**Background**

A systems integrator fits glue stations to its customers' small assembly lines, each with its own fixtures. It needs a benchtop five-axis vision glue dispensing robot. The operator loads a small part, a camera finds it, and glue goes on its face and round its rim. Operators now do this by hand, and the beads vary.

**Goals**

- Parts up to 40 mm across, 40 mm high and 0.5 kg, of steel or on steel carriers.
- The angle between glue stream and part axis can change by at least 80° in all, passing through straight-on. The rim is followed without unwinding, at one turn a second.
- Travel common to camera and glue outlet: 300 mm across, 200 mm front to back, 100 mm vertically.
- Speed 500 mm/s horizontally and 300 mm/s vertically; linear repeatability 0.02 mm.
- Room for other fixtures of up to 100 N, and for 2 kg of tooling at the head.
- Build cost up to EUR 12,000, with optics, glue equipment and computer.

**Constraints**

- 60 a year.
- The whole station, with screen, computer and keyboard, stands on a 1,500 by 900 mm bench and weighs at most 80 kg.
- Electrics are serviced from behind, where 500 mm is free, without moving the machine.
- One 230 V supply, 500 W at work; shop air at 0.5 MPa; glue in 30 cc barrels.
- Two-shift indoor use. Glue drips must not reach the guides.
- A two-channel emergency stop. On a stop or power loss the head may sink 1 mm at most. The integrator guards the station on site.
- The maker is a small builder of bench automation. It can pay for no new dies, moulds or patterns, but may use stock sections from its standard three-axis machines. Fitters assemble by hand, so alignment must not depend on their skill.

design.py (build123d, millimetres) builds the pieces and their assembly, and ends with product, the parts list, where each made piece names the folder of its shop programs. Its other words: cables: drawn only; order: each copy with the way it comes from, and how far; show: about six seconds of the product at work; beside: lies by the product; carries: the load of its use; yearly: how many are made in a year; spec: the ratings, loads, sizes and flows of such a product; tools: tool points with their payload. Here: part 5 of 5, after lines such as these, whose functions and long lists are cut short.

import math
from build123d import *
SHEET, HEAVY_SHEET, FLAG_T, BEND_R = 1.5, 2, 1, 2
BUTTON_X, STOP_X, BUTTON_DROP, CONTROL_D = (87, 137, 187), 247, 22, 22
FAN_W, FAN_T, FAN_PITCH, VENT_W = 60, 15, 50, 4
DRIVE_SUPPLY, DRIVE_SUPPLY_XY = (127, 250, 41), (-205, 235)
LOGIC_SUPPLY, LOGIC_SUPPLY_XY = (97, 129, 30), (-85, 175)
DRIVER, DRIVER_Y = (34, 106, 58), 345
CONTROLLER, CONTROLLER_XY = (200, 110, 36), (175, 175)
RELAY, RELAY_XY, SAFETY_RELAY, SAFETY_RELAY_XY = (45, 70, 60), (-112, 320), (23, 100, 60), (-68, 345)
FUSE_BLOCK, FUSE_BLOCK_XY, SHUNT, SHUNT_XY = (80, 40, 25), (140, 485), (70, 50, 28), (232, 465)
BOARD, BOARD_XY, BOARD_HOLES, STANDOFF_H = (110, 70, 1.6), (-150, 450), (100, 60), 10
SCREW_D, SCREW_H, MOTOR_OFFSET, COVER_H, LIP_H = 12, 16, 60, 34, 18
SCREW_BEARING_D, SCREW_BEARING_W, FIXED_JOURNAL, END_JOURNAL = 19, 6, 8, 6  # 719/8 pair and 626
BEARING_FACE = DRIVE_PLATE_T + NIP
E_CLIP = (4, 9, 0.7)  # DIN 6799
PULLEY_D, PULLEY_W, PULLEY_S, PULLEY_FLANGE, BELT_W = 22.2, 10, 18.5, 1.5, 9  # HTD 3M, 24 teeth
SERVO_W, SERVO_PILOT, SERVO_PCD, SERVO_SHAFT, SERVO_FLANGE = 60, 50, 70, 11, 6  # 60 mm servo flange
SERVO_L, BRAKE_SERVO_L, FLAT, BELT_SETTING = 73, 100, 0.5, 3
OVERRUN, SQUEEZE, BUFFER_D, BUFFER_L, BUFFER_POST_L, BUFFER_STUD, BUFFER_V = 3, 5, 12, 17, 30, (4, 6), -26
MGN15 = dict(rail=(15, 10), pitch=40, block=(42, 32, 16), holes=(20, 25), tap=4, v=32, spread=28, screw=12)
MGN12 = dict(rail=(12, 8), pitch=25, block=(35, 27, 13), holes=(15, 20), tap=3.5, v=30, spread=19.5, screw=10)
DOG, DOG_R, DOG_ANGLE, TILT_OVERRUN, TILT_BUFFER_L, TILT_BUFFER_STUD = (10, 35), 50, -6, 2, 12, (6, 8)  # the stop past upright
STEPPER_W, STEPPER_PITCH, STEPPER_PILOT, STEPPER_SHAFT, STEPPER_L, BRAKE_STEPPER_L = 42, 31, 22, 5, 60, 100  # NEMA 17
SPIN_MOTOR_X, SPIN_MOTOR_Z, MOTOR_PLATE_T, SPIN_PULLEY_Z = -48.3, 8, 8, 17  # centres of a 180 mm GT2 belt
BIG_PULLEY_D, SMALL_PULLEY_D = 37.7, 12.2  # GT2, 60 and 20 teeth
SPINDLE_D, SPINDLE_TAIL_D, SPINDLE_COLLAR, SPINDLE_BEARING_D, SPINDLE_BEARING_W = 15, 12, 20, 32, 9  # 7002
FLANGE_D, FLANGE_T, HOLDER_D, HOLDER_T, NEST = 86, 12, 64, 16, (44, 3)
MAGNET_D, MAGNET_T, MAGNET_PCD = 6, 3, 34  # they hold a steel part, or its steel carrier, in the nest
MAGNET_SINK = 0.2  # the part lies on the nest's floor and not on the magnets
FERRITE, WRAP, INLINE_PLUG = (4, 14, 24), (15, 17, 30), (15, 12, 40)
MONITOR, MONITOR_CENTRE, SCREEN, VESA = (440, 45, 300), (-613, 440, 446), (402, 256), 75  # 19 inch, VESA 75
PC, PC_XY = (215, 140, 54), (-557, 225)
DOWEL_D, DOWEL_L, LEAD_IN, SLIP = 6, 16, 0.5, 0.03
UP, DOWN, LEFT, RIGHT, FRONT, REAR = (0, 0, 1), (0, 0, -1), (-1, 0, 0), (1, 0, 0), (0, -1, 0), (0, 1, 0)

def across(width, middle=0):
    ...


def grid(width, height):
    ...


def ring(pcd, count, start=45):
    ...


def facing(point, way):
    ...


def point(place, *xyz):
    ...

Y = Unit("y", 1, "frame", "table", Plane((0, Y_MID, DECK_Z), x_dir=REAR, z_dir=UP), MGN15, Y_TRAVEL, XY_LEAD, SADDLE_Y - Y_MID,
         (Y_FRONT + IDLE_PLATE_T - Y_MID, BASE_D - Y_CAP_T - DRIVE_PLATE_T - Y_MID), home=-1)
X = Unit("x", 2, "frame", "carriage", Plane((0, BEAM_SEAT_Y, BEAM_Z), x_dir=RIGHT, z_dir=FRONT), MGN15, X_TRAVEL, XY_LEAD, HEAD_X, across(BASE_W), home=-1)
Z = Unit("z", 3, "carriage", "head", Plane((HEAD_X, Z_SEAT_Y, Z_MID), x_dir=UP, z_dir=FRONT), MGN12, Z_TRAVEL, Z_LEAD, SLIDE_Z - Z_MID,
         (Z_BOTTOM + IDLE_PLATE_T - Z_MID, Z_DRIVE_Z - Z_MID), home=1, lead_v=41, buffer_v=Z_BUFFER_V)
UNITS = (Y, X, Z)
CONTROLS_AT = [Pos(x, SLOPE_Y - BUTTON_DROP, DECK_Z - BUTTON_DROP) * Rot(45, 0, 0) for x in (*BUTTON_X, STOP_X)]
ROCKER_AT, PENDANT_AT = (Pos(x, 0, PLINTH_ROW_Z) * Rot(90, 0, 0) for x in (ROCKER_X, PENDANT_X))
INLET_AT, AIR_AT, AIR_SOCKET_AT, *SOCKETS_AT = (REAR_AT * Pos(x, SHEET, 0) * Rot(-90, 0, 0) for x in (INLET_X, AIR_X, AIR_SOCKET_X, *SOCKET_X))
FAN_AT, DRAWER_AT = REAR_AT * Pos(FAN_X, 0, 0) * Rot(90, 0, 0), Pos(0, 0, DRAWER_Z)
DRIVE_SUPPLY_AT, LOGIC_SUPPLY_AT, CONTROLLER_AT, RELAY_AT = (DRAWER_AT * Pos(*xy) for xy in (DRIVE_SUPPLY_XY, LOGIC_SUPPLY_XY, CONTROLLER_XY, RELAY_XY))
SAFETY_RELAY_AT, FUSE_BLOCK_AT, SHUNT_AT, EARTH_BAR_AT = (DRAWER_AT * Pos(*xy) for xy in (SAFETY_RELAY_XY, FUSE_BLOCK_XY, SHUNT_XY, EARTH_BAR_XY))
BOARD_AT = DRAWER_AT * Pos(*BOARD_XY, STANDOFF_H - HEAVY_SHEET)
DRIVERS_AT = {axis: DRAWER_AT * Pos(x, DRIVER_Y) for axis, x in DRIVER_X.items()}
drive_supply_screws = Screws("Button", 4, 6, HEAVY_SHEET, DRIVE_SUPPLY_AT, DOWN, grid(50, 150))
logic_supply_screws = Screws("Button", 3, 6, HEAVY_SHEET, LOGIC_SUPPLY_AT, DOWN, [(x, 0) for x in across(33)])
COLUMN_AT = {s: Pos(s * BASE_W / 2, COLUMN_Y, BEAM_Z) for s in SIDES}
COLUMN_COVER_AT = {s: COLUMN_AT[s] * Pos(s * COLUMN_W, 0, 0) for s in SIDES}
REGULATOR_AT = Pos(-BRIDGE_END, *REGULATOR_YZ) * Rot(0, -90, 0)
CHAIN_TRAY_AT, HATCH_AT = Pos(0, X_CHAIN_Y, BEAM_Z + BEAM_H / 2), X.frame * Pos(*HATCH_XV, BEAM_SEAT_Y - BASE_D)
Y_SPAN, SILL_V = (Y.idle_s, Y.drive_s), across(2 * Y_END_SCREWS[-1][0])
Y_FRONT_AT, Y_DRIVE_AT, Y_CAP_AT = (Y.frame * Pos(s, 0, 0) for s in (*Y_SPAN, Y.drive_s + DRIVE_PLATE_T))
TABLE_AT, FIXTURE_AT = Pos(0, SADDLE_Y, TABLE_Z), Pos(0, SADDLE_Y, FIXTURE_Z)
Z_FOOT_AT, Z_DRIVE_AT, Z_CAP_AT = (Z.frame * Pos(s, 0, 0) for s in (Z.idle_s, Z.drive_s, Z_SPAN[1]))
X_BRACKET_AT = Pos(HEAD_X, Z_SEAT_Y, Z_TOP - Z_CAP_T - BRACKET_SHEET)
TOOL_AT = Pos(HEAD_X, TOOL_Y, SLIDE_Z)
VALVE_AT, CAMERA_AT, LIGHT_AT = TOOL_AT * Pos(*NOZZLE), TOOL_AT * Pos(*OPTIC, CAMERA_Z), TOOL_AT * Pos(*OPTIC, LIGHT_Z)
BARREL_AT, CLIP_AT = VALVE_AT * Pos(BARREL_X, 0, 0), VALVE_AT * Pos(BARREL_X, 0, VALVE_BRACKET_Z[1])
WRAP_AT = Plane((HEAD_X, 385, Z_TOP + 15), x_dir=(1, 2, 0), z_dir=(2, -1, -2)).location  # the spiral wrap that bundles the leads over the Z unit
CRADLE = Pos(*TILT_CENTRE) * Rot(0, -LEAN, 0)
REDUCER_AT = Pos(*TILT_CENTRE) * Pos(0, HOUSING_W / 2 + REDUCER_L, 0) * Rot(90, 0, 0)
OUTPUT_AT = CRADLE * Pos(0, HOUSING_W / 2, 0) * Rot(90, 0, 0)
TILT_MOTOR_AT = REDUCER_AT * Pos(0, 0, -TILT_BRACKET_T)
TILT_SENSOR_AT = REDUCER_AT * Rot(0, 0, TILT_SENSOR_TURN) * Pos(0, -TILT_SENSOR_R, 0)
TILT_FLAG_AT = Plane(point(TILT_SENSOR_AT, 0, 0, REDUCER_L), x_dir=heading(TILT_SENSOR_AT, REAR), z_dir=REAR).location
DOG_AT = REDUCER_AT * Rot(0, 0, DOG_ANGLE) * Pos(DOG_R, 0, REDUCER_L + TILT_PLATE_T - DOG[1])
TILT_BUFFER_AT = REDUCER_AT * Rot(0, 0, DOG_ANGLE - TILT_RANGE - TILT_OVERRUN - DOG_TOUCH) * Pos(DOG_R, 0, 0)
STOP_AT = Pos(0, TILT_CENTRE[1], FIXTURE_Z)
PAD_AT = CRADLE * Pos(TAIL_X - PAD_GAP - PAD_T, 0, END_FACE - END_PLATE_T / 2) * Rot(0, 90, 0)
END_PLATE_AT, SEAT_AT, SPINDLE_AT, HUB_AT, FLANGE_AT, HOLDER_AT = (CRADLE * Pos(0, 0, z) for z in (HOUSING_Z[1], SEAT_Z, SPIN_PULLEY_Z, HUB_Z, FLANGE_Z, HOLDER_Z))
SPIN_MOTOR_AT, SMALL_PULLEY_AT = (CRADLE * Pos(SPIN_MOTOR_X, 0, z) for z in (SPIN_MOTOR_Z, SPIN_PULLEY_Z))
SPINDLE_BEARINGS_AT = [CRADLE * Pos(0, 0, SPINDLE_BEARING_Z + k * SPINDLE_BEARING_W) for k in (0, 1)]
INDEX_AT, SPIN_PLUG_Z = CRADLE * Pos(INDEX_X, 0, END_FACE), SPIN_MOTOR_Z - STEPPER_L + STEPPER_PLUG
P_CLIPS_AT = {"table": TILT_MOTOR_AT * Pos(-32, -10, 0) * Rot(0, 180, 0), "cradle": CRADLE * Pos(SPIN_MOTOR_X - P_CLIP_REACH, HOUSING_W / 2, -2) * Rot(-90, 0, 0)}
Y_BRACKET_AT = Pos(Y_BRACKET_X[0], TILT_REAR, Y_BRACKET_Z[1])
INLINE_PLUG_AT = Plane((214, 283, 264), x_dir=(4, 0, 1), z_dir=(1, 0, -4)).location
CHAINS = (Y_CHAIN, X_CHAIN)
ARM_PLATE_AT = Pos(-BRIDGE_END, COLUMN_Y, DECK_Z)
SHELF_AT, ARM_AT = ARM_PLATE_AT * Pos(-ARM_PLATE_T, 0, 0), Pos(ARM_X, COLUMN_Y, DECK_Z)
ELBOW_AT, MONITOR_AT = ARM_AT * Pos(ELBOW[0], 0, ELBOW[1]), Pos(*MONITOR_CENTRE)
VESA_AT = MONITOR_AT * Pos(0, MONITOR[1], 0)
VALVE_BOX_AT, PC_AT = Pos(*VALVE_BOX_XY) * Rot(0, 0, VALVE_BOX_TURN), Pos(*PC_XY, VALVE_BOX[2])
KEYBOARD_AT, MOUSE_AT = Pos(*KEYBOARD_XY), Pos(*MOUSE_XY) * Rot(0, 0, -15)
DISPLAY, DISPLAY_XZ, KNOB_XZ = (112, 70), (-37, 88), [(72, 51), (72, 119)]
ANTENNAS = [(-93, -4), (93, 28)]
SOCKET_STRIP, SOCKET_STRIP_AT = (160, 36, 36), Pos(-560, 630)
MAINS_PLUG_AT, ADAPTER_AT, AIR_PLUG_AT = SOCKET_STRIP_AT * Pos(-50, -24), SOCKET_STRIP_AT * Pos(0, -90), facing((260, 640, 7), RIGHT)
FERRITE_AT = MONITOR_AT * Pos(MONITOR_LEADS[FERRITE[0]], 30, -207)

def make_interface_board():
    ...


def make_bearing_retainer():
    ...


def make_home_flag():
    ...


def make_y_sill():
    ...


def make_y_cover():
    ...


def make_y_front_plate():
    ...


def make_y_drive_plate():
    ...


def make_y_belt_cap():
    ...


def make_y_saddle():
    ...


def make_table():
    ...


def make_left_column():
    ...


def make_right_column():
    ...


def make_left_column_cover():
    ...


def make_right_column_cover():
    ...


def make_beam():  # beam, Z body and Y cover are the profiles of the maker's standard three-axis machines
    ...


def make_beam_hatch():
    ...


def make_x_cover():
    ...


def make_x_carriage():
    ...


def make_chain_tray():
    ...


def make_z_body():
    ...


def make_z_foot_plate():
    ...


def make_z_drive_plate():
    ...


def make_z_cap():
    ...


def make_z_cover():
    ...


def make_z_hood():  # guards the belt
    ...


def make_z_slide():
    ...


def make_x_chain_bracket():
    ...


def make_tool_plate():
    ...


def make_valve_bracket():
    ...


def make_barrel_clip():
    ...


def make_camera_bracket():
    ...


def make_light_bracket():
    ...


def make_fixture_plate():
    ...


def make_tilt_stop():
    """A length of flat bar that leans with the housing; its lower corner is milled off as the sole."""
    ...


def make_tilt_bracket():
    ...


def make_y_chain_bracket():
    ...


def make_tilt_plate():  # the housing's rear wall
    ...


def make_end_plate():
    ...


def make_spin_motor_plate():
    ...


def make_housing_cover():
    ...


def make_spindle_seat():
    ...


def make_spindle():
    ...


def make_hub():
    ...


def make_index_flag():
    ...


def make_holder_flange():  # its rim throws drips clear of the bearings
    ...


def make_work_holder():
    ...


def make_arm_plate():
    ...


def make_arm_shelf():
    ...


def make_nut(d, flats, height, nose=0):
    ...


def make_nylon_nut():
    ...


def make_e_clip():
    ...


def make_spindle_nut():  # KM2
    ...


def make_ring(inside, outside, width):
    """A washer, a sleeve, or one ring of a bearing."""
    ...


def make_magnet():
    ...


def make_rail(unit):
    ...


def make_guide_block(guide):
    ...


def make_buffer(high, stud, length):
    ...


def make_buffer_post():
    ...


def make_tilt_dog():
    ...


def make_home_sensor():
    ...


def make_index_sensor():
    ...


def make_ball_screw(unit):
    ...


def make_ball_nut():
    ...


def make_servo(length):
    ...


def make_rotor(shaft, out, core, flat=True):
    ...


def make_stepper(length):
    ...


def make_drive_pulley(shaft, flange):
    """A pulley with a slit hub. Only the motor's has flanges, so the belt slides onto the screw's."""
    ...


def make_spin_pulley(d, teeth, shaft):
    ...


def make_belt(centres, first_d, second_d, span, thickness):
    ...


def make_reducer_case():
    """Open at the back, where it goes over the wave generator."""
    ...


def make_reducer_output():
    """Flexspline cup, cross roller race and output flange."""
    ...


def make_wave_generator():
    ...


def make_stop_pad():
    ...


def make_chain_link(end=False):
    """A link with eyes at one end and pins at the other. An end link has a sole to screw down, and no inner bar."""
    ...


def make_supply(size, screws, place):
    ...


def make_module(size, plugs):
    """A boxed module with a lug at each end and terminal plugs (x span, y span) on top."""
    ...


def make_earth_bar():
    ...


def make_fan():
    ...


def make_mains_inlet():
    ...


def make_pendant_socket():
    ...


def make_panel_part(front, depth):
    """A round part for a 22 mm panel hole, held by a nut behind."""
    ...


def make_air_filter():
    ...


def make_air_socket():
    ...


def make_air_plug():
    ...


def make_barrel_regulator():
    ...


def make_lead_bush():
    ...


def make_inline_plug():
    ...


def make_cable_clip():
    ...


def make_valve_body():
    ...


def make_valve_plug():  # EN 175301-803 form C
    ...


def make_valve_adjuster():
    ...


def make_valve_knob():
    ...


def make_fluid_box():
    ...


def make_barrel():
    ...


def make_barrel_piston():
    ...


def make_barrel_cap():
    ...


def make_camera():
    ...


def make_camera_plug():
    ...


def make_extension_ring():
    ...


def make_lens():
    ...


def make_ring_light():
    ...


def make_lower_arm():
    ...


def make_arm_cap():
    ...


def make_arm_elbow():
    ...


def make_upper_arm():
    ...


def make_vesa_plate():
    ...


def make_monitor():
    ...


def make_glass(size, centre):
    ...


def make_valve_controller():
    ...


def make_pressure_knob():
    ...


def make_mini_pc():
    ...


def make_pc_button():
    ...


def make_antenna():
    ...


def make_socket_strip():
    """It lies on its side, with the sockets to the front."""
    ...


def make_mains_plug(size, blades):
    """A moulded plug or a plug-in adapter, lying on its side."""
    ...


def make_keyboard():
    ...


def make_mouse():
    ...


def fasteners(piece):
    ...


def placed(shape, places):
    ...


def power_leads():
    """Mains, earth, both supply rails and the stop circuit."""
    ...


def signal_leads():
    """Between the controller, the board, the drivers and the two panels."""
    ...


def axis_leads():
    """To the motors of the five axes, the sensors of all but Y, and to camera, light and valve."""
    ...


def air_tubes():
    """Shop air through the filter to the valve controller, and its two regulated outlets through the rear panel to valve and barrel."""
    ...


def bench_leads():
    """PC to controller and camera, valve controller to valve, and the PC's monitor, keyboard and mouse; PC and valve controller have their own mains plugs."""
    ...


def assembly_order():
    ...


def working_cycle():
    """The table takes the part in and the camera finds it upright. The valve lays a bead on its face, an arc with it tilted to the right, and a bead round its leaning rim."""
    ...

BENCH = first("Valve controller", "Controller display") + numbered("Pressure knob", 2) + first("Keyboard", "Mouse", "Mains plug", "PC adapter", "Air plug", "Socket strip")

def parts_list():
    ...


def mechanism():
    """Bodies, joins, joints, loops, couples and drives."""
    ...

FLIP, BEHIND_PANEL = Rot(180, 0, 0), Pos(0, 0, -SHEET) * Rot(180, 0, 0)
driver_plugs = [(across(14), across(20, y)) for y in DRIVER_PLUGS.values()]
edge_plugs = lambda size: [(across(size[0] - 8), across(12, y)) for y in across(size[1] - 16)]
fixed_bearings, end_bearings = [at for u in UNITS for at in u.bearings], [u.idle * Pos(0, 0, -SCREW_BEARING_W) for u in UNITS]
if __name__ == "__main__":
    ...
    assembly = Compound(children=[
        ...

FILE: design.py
        PENDANT_AT * make_pendant_socket(),  # Pendant socket-1
        INLET_AT * make_mains_inlet(),  # Mains inlet-1
        *placed(make_panel_part([(27, 0), (27, 3), (20, 3), (20, 16), (12, 24), (0, 24)], 20), SOCKETS_AT),  # Panel socket
        AIR_AT * make_air_filter(),  # Air filter regulator-1
        *placed(make_nut(CONTROL_D, 27, 3), [at * BEHIND_PANEL for at in (*CONTROLS_AT, *SOCKETS_AT, AIR_AT, AIR_SOCKET_AT)]),  # Panel nut
        AIR_SOCKET_AT * make_air_socket(),  # Air socket-1
        AIR_PLUG_AT * make_air_plug(),  # Air plug-1
        FAN_AT * make_fan(),  # Fan-1
        *placed(make_nylon_nut(), [FAN_AT * Pos(*xy, FAN_T) for xy in grid(FAN_PITCH, FAN_PITCH)]),  # Fan nut
        DRIVE_SUPPLY_AT * make_supply(DRIVE_SUPPLY, drive_supply_screws, DRIVE_SUPPLY_AT),  # Drive supply-1
        LOGIC_SUPPLY_AT * make_supply(LOGIC_SUPPLY, logic_supply_screws, LOGIC_SUPPLY_AT),  # Logic supply-1
        CONTROLLER_AT * make_module(CONTROLLER, edge_plugs(CONTROLLER)),  # Motion controller-1
        RELAY_AT * make_module(RELAY, edge_plugs(RELAY)),  # Stop relay-1

        SAFETY_RELAY_AT * make_module(SAFETY_RELAY, edge_plugs(SAFETY_RELAY)),  # Safety relay-1
        FUSE_BLOCK_AT * make_module(FUSE_BLOCK, edge_plugs(FUSE_BLOCK)),  # Fuse block-1
        SHUNT_AT * make_module(SHUNT, edge_plugs(SHUNT)[:1]),  # Shunt regulator-1
        EARTH_BAR_AT * make_earth_bar(),  # Earth bar-1
        *placed(make_module(DRIVER, driver_plugs), [DRIVERS_AT[u.name] for u in UNITS]),  # Servo driver
        *placed(make_module(DRIVER, driver_plugs), [DRIVERS_AT["tilt"], DRIVERS_AT["spin"]]),  # Stepper driver
        BOARD_AT * make_interface_board(),  # Interface board-1
        *placed(make_ring(3, 4.2, STANDOFF_H), [BOARD_AT * Pos(*xy, -STANDOFF_H) for xy in grid(*BOARD_HOLES)]),  # Standoff
        *placed(make_y_sill(), [Y.frame * Pos(0, v, 0) for v in SILL_V]),  # Y sill
        Y.frame * make_y_cover(),  # Y cover-1
        Y_FRONT_AT * make_y_front_plate(),  # Y front plate-1
        Y_DRIVE_AT * make_y_drive_plate(),  # Y drive plate-1
        Y_CAP_AT * make_y_belt_cap(),  # Y belt cap-1
        Y.carriage * make_y_saddle(),  # Y saddle-1
        TABLE_AT * make_table(),  # Table-1
        COLUMN_AT[-1] * make_left_column(),  # Left column-1
        COLUMN_AT[1] * make_right_column(),  # Right column-1
        COLUMN_COVER_AT[-1] * make_left_column_cover(),  # Left column cover-1
        COLUMN_COVER_AT[1] * make_right_column_cover(),  # Right column cover-1
        REGULATOR_AT * make_barrel_regulator(),  # Barrel regulator-1
        REGULATOR_AT * BEHIND_PANEL * make_nut(12, 15, 3),  # Regulator nut-1
        X.frame * make_beam(),  # Beam-1
        HATCH_AT * make_beam_hatch(),  # Beam hatch-1
        X.frame * make_x_cover(),  # X cover-1
        X.carriage * make_x_carriage(),  # X carriage-1
        CHAIN_TRAY_AT * make_chain_tray(),  # Chain tray-1
        Z.frame * make_z_body(),  # Z body-1
        Z_FOOT_AT * make_z_foot_plate(),  # Z foot plate-1
        Z_DRIVE_AT * make_z_drive_plate(),  # Z drive plate-1
        Z_CAP_AT * make_z_cap(),  # Z cap-1
        Z.frame * make_z_cover(),  # Z cover-1
        Z_DRIVE_AT * make_z_hood(),  # Z hood-1
        Z.carriage * make_z_slide(),  # Z slide-1
        X_BRACKET_AT * make_x_chain_bracket(),  # X chain bracket-1
        *placed(make_rail(Y), Y.rails),  # Y rail
        *placed(make_rail(X), X.rails),  # X rail
        *placed(make_rail(Z), Z.rails),  # Z rail
        *placed(make_guide_block(MGN15), Y.blocks + X.blocks),  # Guide block
        *placed(make_guide_block(MGN12), Z.blocks),  # Z guide block
        Y.drive * make_ball_screw(Y),  # Y ball screw-1
        X.drive * make_ball_screw(X),  # X ball screw-1
        Z.drive * make_ball_screw(Z),  # Z ball screw-1
        *placed(make_ball_nut(), [Y.nut, X.nut]),  # Ball nut
        Z.nut * make_ball_nut(),  # Z ball nut-1
        *placed(make_ring(FIXED_JOURNAL, 13.5, SCREW_BEARING_W), fixed_bearings),  # Fixed bearing inner ring
        *placed(make_ring(13.56, SCREW_BEARING_D, SCREW_BEARING_W), fixed_bearings),  # Fixed bearing outer ring
        *placed(make_ring(END_JOURNAL, 10.2, SCREW_BEARING_W), end_bearings),  # End bearing inner ring
        *placed(make_ring(10.26, SCREW_BEARING_D, SCREW_BEARING_W), end_bearings),  # End bearing outer ring
        *placed(make_e_clip(), [at * Pos(0, 0, -E_CLIP[2]) for at in end_bearings]),  # E-clip
        *placed(make_bearing_retainer(), [u.retainer for u in UNITS]),  # Bearing retainer
        *placed(make_nut(FIXED_JOURNAL, 12, 4, nose=11), [u.drive * Pos(0, 0, BEARING_FACE) for u in UNITS]),  # Screw locknut
        *placed(make_drive_pulley(END_JOURNAL, 0), [u.screw_pulley for u in UNITS]),  # Screw pulley
        *placed(make_drive_pulley(SERVO_SHAFT, PULLEY_FLANGE), [u.motor_pulley for u in UNITS]),  # Motor pulley
        *placed(make_belt(MOTOR_OFFSET, PULLEY_D, PULLEY_D, across(BELT_W, PULLEY_S + PULLEY_W / 2), 1.3), [u.drive for u in UNITS]),  # Drive belt
        *placed(make_servo(SERVO_L), [Y.motor, X.motor]),  # Servo motor
        *placed(make_rotor(SERVO_SHAFT, 30, 28, flat=False), [Y.motor, X.motor]),  # Servo rotor
        Z.motor * make_servo(BRAKE_SERVO_L),  # Z servo motor-1
        Z.motor * make_rotor(SERVO_SHAFT, 30, 28, flat=False),  # Z servo rotor-1
        *placed(make_buffer(BUFFER_L, *BUFFER_STUD), [at for u in UNITS for at in u.buffers]),  # Buffer
        *placed(make_buffer_post(), [u.buffer_seats[u.home_end] for u in UNITS]),  # Buffer post
        *placed(make_home_sensor(), [*(u.sensor for u in UNITS), TILT_SENSOR_AT]),  # Home sensor
        *placed(make_home_flag(), [*(u.flag for u in UNITS), TILT_FLAG_AT]),  # Home flag
        *placed(make_lead_bush(), [u.lead_hole for u in UNITS]),  # Lead bush
        *placed(make_chain_link(), [at for chain in CHAINS for at in chain.places[1:-1]]),  # Chain link
        *placed(make_chain_link(end=True), [chain.places[k] for chain in CHAINS for k in (0, -1)]),  # Chain end
        TOOL_AT * make_tool_plate(),  # Tool plate-1
        VALVE_AT * make_valve_bracket(),  # Valve bracket-1
        CLIP_AT * make_barrel_clip(),  # Barrel clip-1
        VALVE_AT * make_valve_body(),  # Jet valve-1
        VALVE_AT * make_valve_plug(),  # Valve plug-1
        VALVE_AT * make_valve_adjuster(),  # Valve adjuster-1
        VALVE_AT * make_valve_knob(),  # Valve knob-1
        VALVE_AT * make_fluid_box(),  # Valve fluid box-1
        BARREL_AT * make_barrel(),  # Glue barrel-1
        BARREL_AT * make_barrel_piston(),  # Barrel piston-1
        BARREL_AT * make_barrel_cap(),  # Barrel cap-1
        CAMERA_AT * make_camera_bracket(),  # Camera bracket-1
        CAMERA_AT * make_camera(),  # Camera-1
        CAMERA_AT * make_camera_plug(),  # Camera plug-1
        CAMERA_AT * make_extension_ring(),  # Extension ring-1
        CAMERA_AT * make_lens(),  # Lens-1
        LIGHT_AT * make_light_bracket(),  # Light bracket-1
        LIGHT_AT * make_ring_light(),  # Ring light-1
        FIXTURE_AT * make_fixture_plate(),  # Fixture plate-1
        STOP_AT * make_tilt_stop(),  # Tilt stop-1
        PAD_AT * make_stop_pad(),  # Stop pad-1
        REDUCER_AT * make_tilt_bracket(),  # Tilt bracket-1
        TILT_BUFFER_AT * make_buffer(TILT_BUFFER_L, *TILT_BUFFER_STUD),  # Tilt buffer-1
        DOG_AT * make_tilt_dog(),  # Tilt dog-1
        Y_BRACKET_AT * make_y_chain_bracket(),  # Y chain bracket-1
        TILT_MOTOR_AT * make_stepper(BRAKE_STEPPER_L),  # Tilt motor-1
        TILT_MOTOR_AT * Rot(0, 0, 180) * make_rotor(STEPPER_SHAFT, 24, 22),  # Tilt rotor-1
        REDUCER_AT * make_reducer_case(),  # Reducer case-1
        REDUCER_AT * make_wave_generator(),  # Wave generator-1
        OUTPUT_AT * make_reducer_output(),  # Reducer output-1
        CRADLE * make_tilt_plate(),  # Tilt plate-1
        END_PLATE_AT * make_end_plate(),  # End plate-1
        CRADLE * make_housing_cover(),  # Housing cover-1
        *placed(make_cable_clip(), P_CLIPS_AT.values()),  # Cable clip
        INLINE_PLUG_AT * make_inline_plug(),  # Inline plug-1
        WRAP_AT * make_ring(*WRAP),  # Cable wrap-1
        FERRITE_AT * make_ring(*FERRITE),  # Ferrite-1
        SPIN_MOTOR_AT * make_spin_motor_plate(),  # Spin motor plate-1
        SPIN_MOTOR_AT * Rot(0, 0, 180) * make_stepper(STEPPER_L),  # Spin motor-1
        SPIN_MOTOR_AT * make_rotor(STEPPER_SHAFT, 24, 22),  # Spin rotor-1
        SMALL_PULLEY_AT * make_spin_pulley(SMALL_PULLEY_D, 20, STEPPER_SHAFT + SLIP),  # Spin motor pulley-1
        SPINDLE_AT * make_spin_pulley(BIG_PULLEY_D, 60, SPINDLE_TAIL_D),  # Spindle pulley-1
        SMALL_PULLEY_AT * make_belt(-SPIN_MOTOR_X, SMALL_PULLEY_D, BIG_PULLEY_D, (7.5, 13.5), 0.7),  # Spin belt-1
        SEAT_AT * make_spindle_seat(),  # Spindle seat-1
        *placed(make_ring(SPINDLE_D, 23.5, SPINDLE_BEARING_W), SPINDLE_BEARINGS_AT),  # Spindle bearing inner ring
        *placed(make_ring(23.56, SPINDLE_BEARING_D, SPINDLE_BEARING_W), SPINDLE_BEARINGS_AT),  # Spindle bearing outer ring
        SPINDLE_AT * make_spindle(),  # Spindle-1
        SPINDLE_BEARINGS_AT[0] * FLIP * make_spindle_nut(),  # Spindle locknut-1
        HUB_AT * make_hub(),  # Hub-1
        HUB_AT * Pos(0, 0, -FLAG_T) * make_index_flag(),  # Index flag-1
        INDEX_AT * make_index_sensor(),  # Index sensor-1
        FLANGE_AT * make_holder_flange(),  # Holder flange-1
        HOLDER_AT * make_work_holder(),  # Work holder-1
        *placed(make_magnet(), [HOLDER_AT * Pos(*xy, HOLDER_T - NEST[1] - MAGNET_SINK - MAGNET_T) for xy in ring(MAGNET_PCD, 4, 0)]),  # Nest magnet
        ARM_PLATE_AT * make_arm_plate(),  # Arm plate-1
        SHELF_AT * make_arm_shelf(),  # Arm shelf-1
        ARM_AT * make_lower_arm(),  # Monitor lower arm-1
        ARM_AT * make_arm_cap(),  # Monitor arm cap-1
        ELBOW_AT * make_arm_elbow(),  # Monitor arm elbow-1
        ELBOW_AT * make_upper_arm(),  # Monitor upper arm-1
        VESA_AT * make_vesa_plate(),  # VESA plate-1
        MONITOR_AT * make_monitor(),  # Monitor-1
        MONITOR_AT * make_glass(SCREEN, (0, 4)),  # Monitor screen-1
        VALVE_BOX_AT * make_valve_controller(),  # Valve controller-1
        VALVE_BOX_AT * make_glass(DISPLAY, DISPLAY_XZ),  # Controller display-1
        *placed(make_pressure_knob(), [VALVE_BOX_AT * facing((x, 0, z), FRONT) for x, z in KNOB_XZ]),  # Pressure knob
        PC_AT * make_mini_pc(),  # Mini PC-1
        PC_AT * facing((80, 0, 27), FRONT) * make_pc_button(),  # PC button-1
        *placed(make_antenna(), [PC_AT * Pos(x, PC[1] + 12, 32) * Rot(0, lean, 0) for x, lean in ANTENNAS]),  # Antenna
        KEYBOARD_AT * make_keyboard(),  # Keyboard-1
        MOUSE_AT * make_mouse(),  # Mouse-1
        MAINS_PLUG_AT * make_mains_plug((34, 24, 32), [(-8, -5), (8, -5), (0, 9)]),  # Mains plug-1
        ADAPTER_AT * make_mains_plug((50, 90, 34), [(-6.4, 0), (6.4, 0)]),  # PC adapter-1
        SOCKET_STRIP_AT * make_socket_strip(),  # Socket strip-1
        *fasteners("Button screw M3x6"),  # Button screw M3x6
        *fasteners("Button screw M3x8"),  # Button screw M3x8
        *fasteners("Button screw M3x10"),  # Button screw M3x10
        *fasteners("Button screw M4x6"),  # Button screw M4x6
        *fasteners("Button screw M4x8"),  # Button screw M4x8
        *fasteners("Button screw M4x25"),  # Button screw M4x25
        *fasteners("Cap screw M3x8"),  # Cap screw M3x8
        *fasteners("Cap screw M3x10"),  # Cap screw M3x10
        *fasteners("Cap screw M3x12"),  # Cap screw M3x12
        *fasteners("Cap screw M3x20"),  # Cap screw M3x20
        *fasteners("Cap screw M3x30"),  # Cap screw M3x30
        *fasteners("Cap screw M4x8"),  # Cap screw M4x8
        *fasteners("Cap screw M4x10"),  # Cap screw M4x10
        *fasteners("Cap screw M4x12"),  # Cap screw M4x12
        *fasteners("Cap screw M4x16"),  # Cap screw M4x16
        *fasteners("Cap screw M4x20"),  # Cap screw M4x20
        *fasteners("Cap screw M4x25"),  # Cap screw M4x25
        *fasteners("Cap screw M4x35"),  # Cap screw M4x35
        *fasteners("Cap screw M5x12"),  # Cap screw M5x12
        *fasteners("Cap screw M5x16"),  # Cap screw M5x16
        *fasteners("Cap screw M5x20"),  # Cap screw M5x20
        *fasteners("Cap screw M6x25"),  # Cap screw M6x25
        *fasteners("Cap screw M8x16"),  # Cap screw M8x16
        *fasteners("Cap screw M8x25"),  # Cap screw M8x25
        *fasteners("Dowel pin"),  # Dowel pin
        *fasteners("Set screw M3x6"),  # Set screw M3x6
        *fasteners("Set screw M5x8"),  # Set screw M5x8
    ])

product = {
    "name": "Benchtop five-axis CCD vision glue dispensing robot",
    "yearly": 60,
    "pieces": parts_list(),
    **mechanism(),
    "tools": [{"on": "Valve fluid box-1", "at": tuple(VALVE_AT.position), "payload_kg": 2}, {"on": "Work holder-1", "at": point(HOLDER_AT, 0, 0, HOLDER_T), "payload_kg": 0.5}],
    # Mains 230 V, 2.5 A at work and 6 A at the drives' full rating: fused inlet, two-pole rocker, both supplies.
    # A three-way socket strip on the bench feeds machine, valve controller and PC from one plug.
    # Earth: one terminal of the earth bar for each wire: inlet, both supplies, both panels, floor tray and deck.
    # 48 V, 25 A and 50 A peak (drive supply), for 22 A and 40 A peak: 4 mm2 leads through the contactor to the fuse block, and a fused lead to each driver.
    # The shunt regulator lies on the drivers' side of the contactor and takes the braking energy.
    # 24 V, 4.2 A (logic supply): interface board, and from it the controller, fan, safety relay and ring light.
    # X, Y, Z servos (6 A, 12 A peak): a servo driver each; motor and encoder cables by the right column (X), under the deck (Y), by the left column and X chain (Z).
    # Tilt and spin steppers (2 A): a stepper driver each; motor and encoder cables by the Y chain.
    # Z and tilt brakes (24 V, 0.3 A): board outputs, which join their motor cables at the drivers.
    # Home sensors, index sensor, start and pause buttons and pendant: controller inputs. Camera and valve: rear sockets, by the X chain.
    # Stop button: each of its two contacts has its own lead to the safety relay, which drops the contactor and the 24 V of driver enables, brakes and valve controller.
    # The relay closes again only on the third button (reset), and only if the contactor's mirror contact shows that it had opened.
    # Air 0.5 MPa: filter regulator, then the valve controller, which sets and shows jet and glue pressure and vents both on a stop or without mains.
    # From it a 6 mm tube runs to the valve and a 4 mm tube to the barrel; the regulator on the column shuts and vents the barrel for a change.
    "cables": power_leads() + signal_leads() + axis_leads() + air_tubes() + bench_leads(),
    "order": assembly_order(),
    "show": working_cycle(),
    "carries": [{"on": ["Table-1"], "newtons": 100}],
    "beside": BENCH,
    "spec": {"grams": 62000, "volts": 230, "watts": 500,  # the mass is an estimate: 52 kg of machine, 10 kg of monitor and bench units
             "flows": [{"of": "glue", "bar": 3, "in": point(BARREL_AT, 0, 0, 50), "out": point(VALVE_AT, 0, 0, 1), "bore": 0.5}]},
}
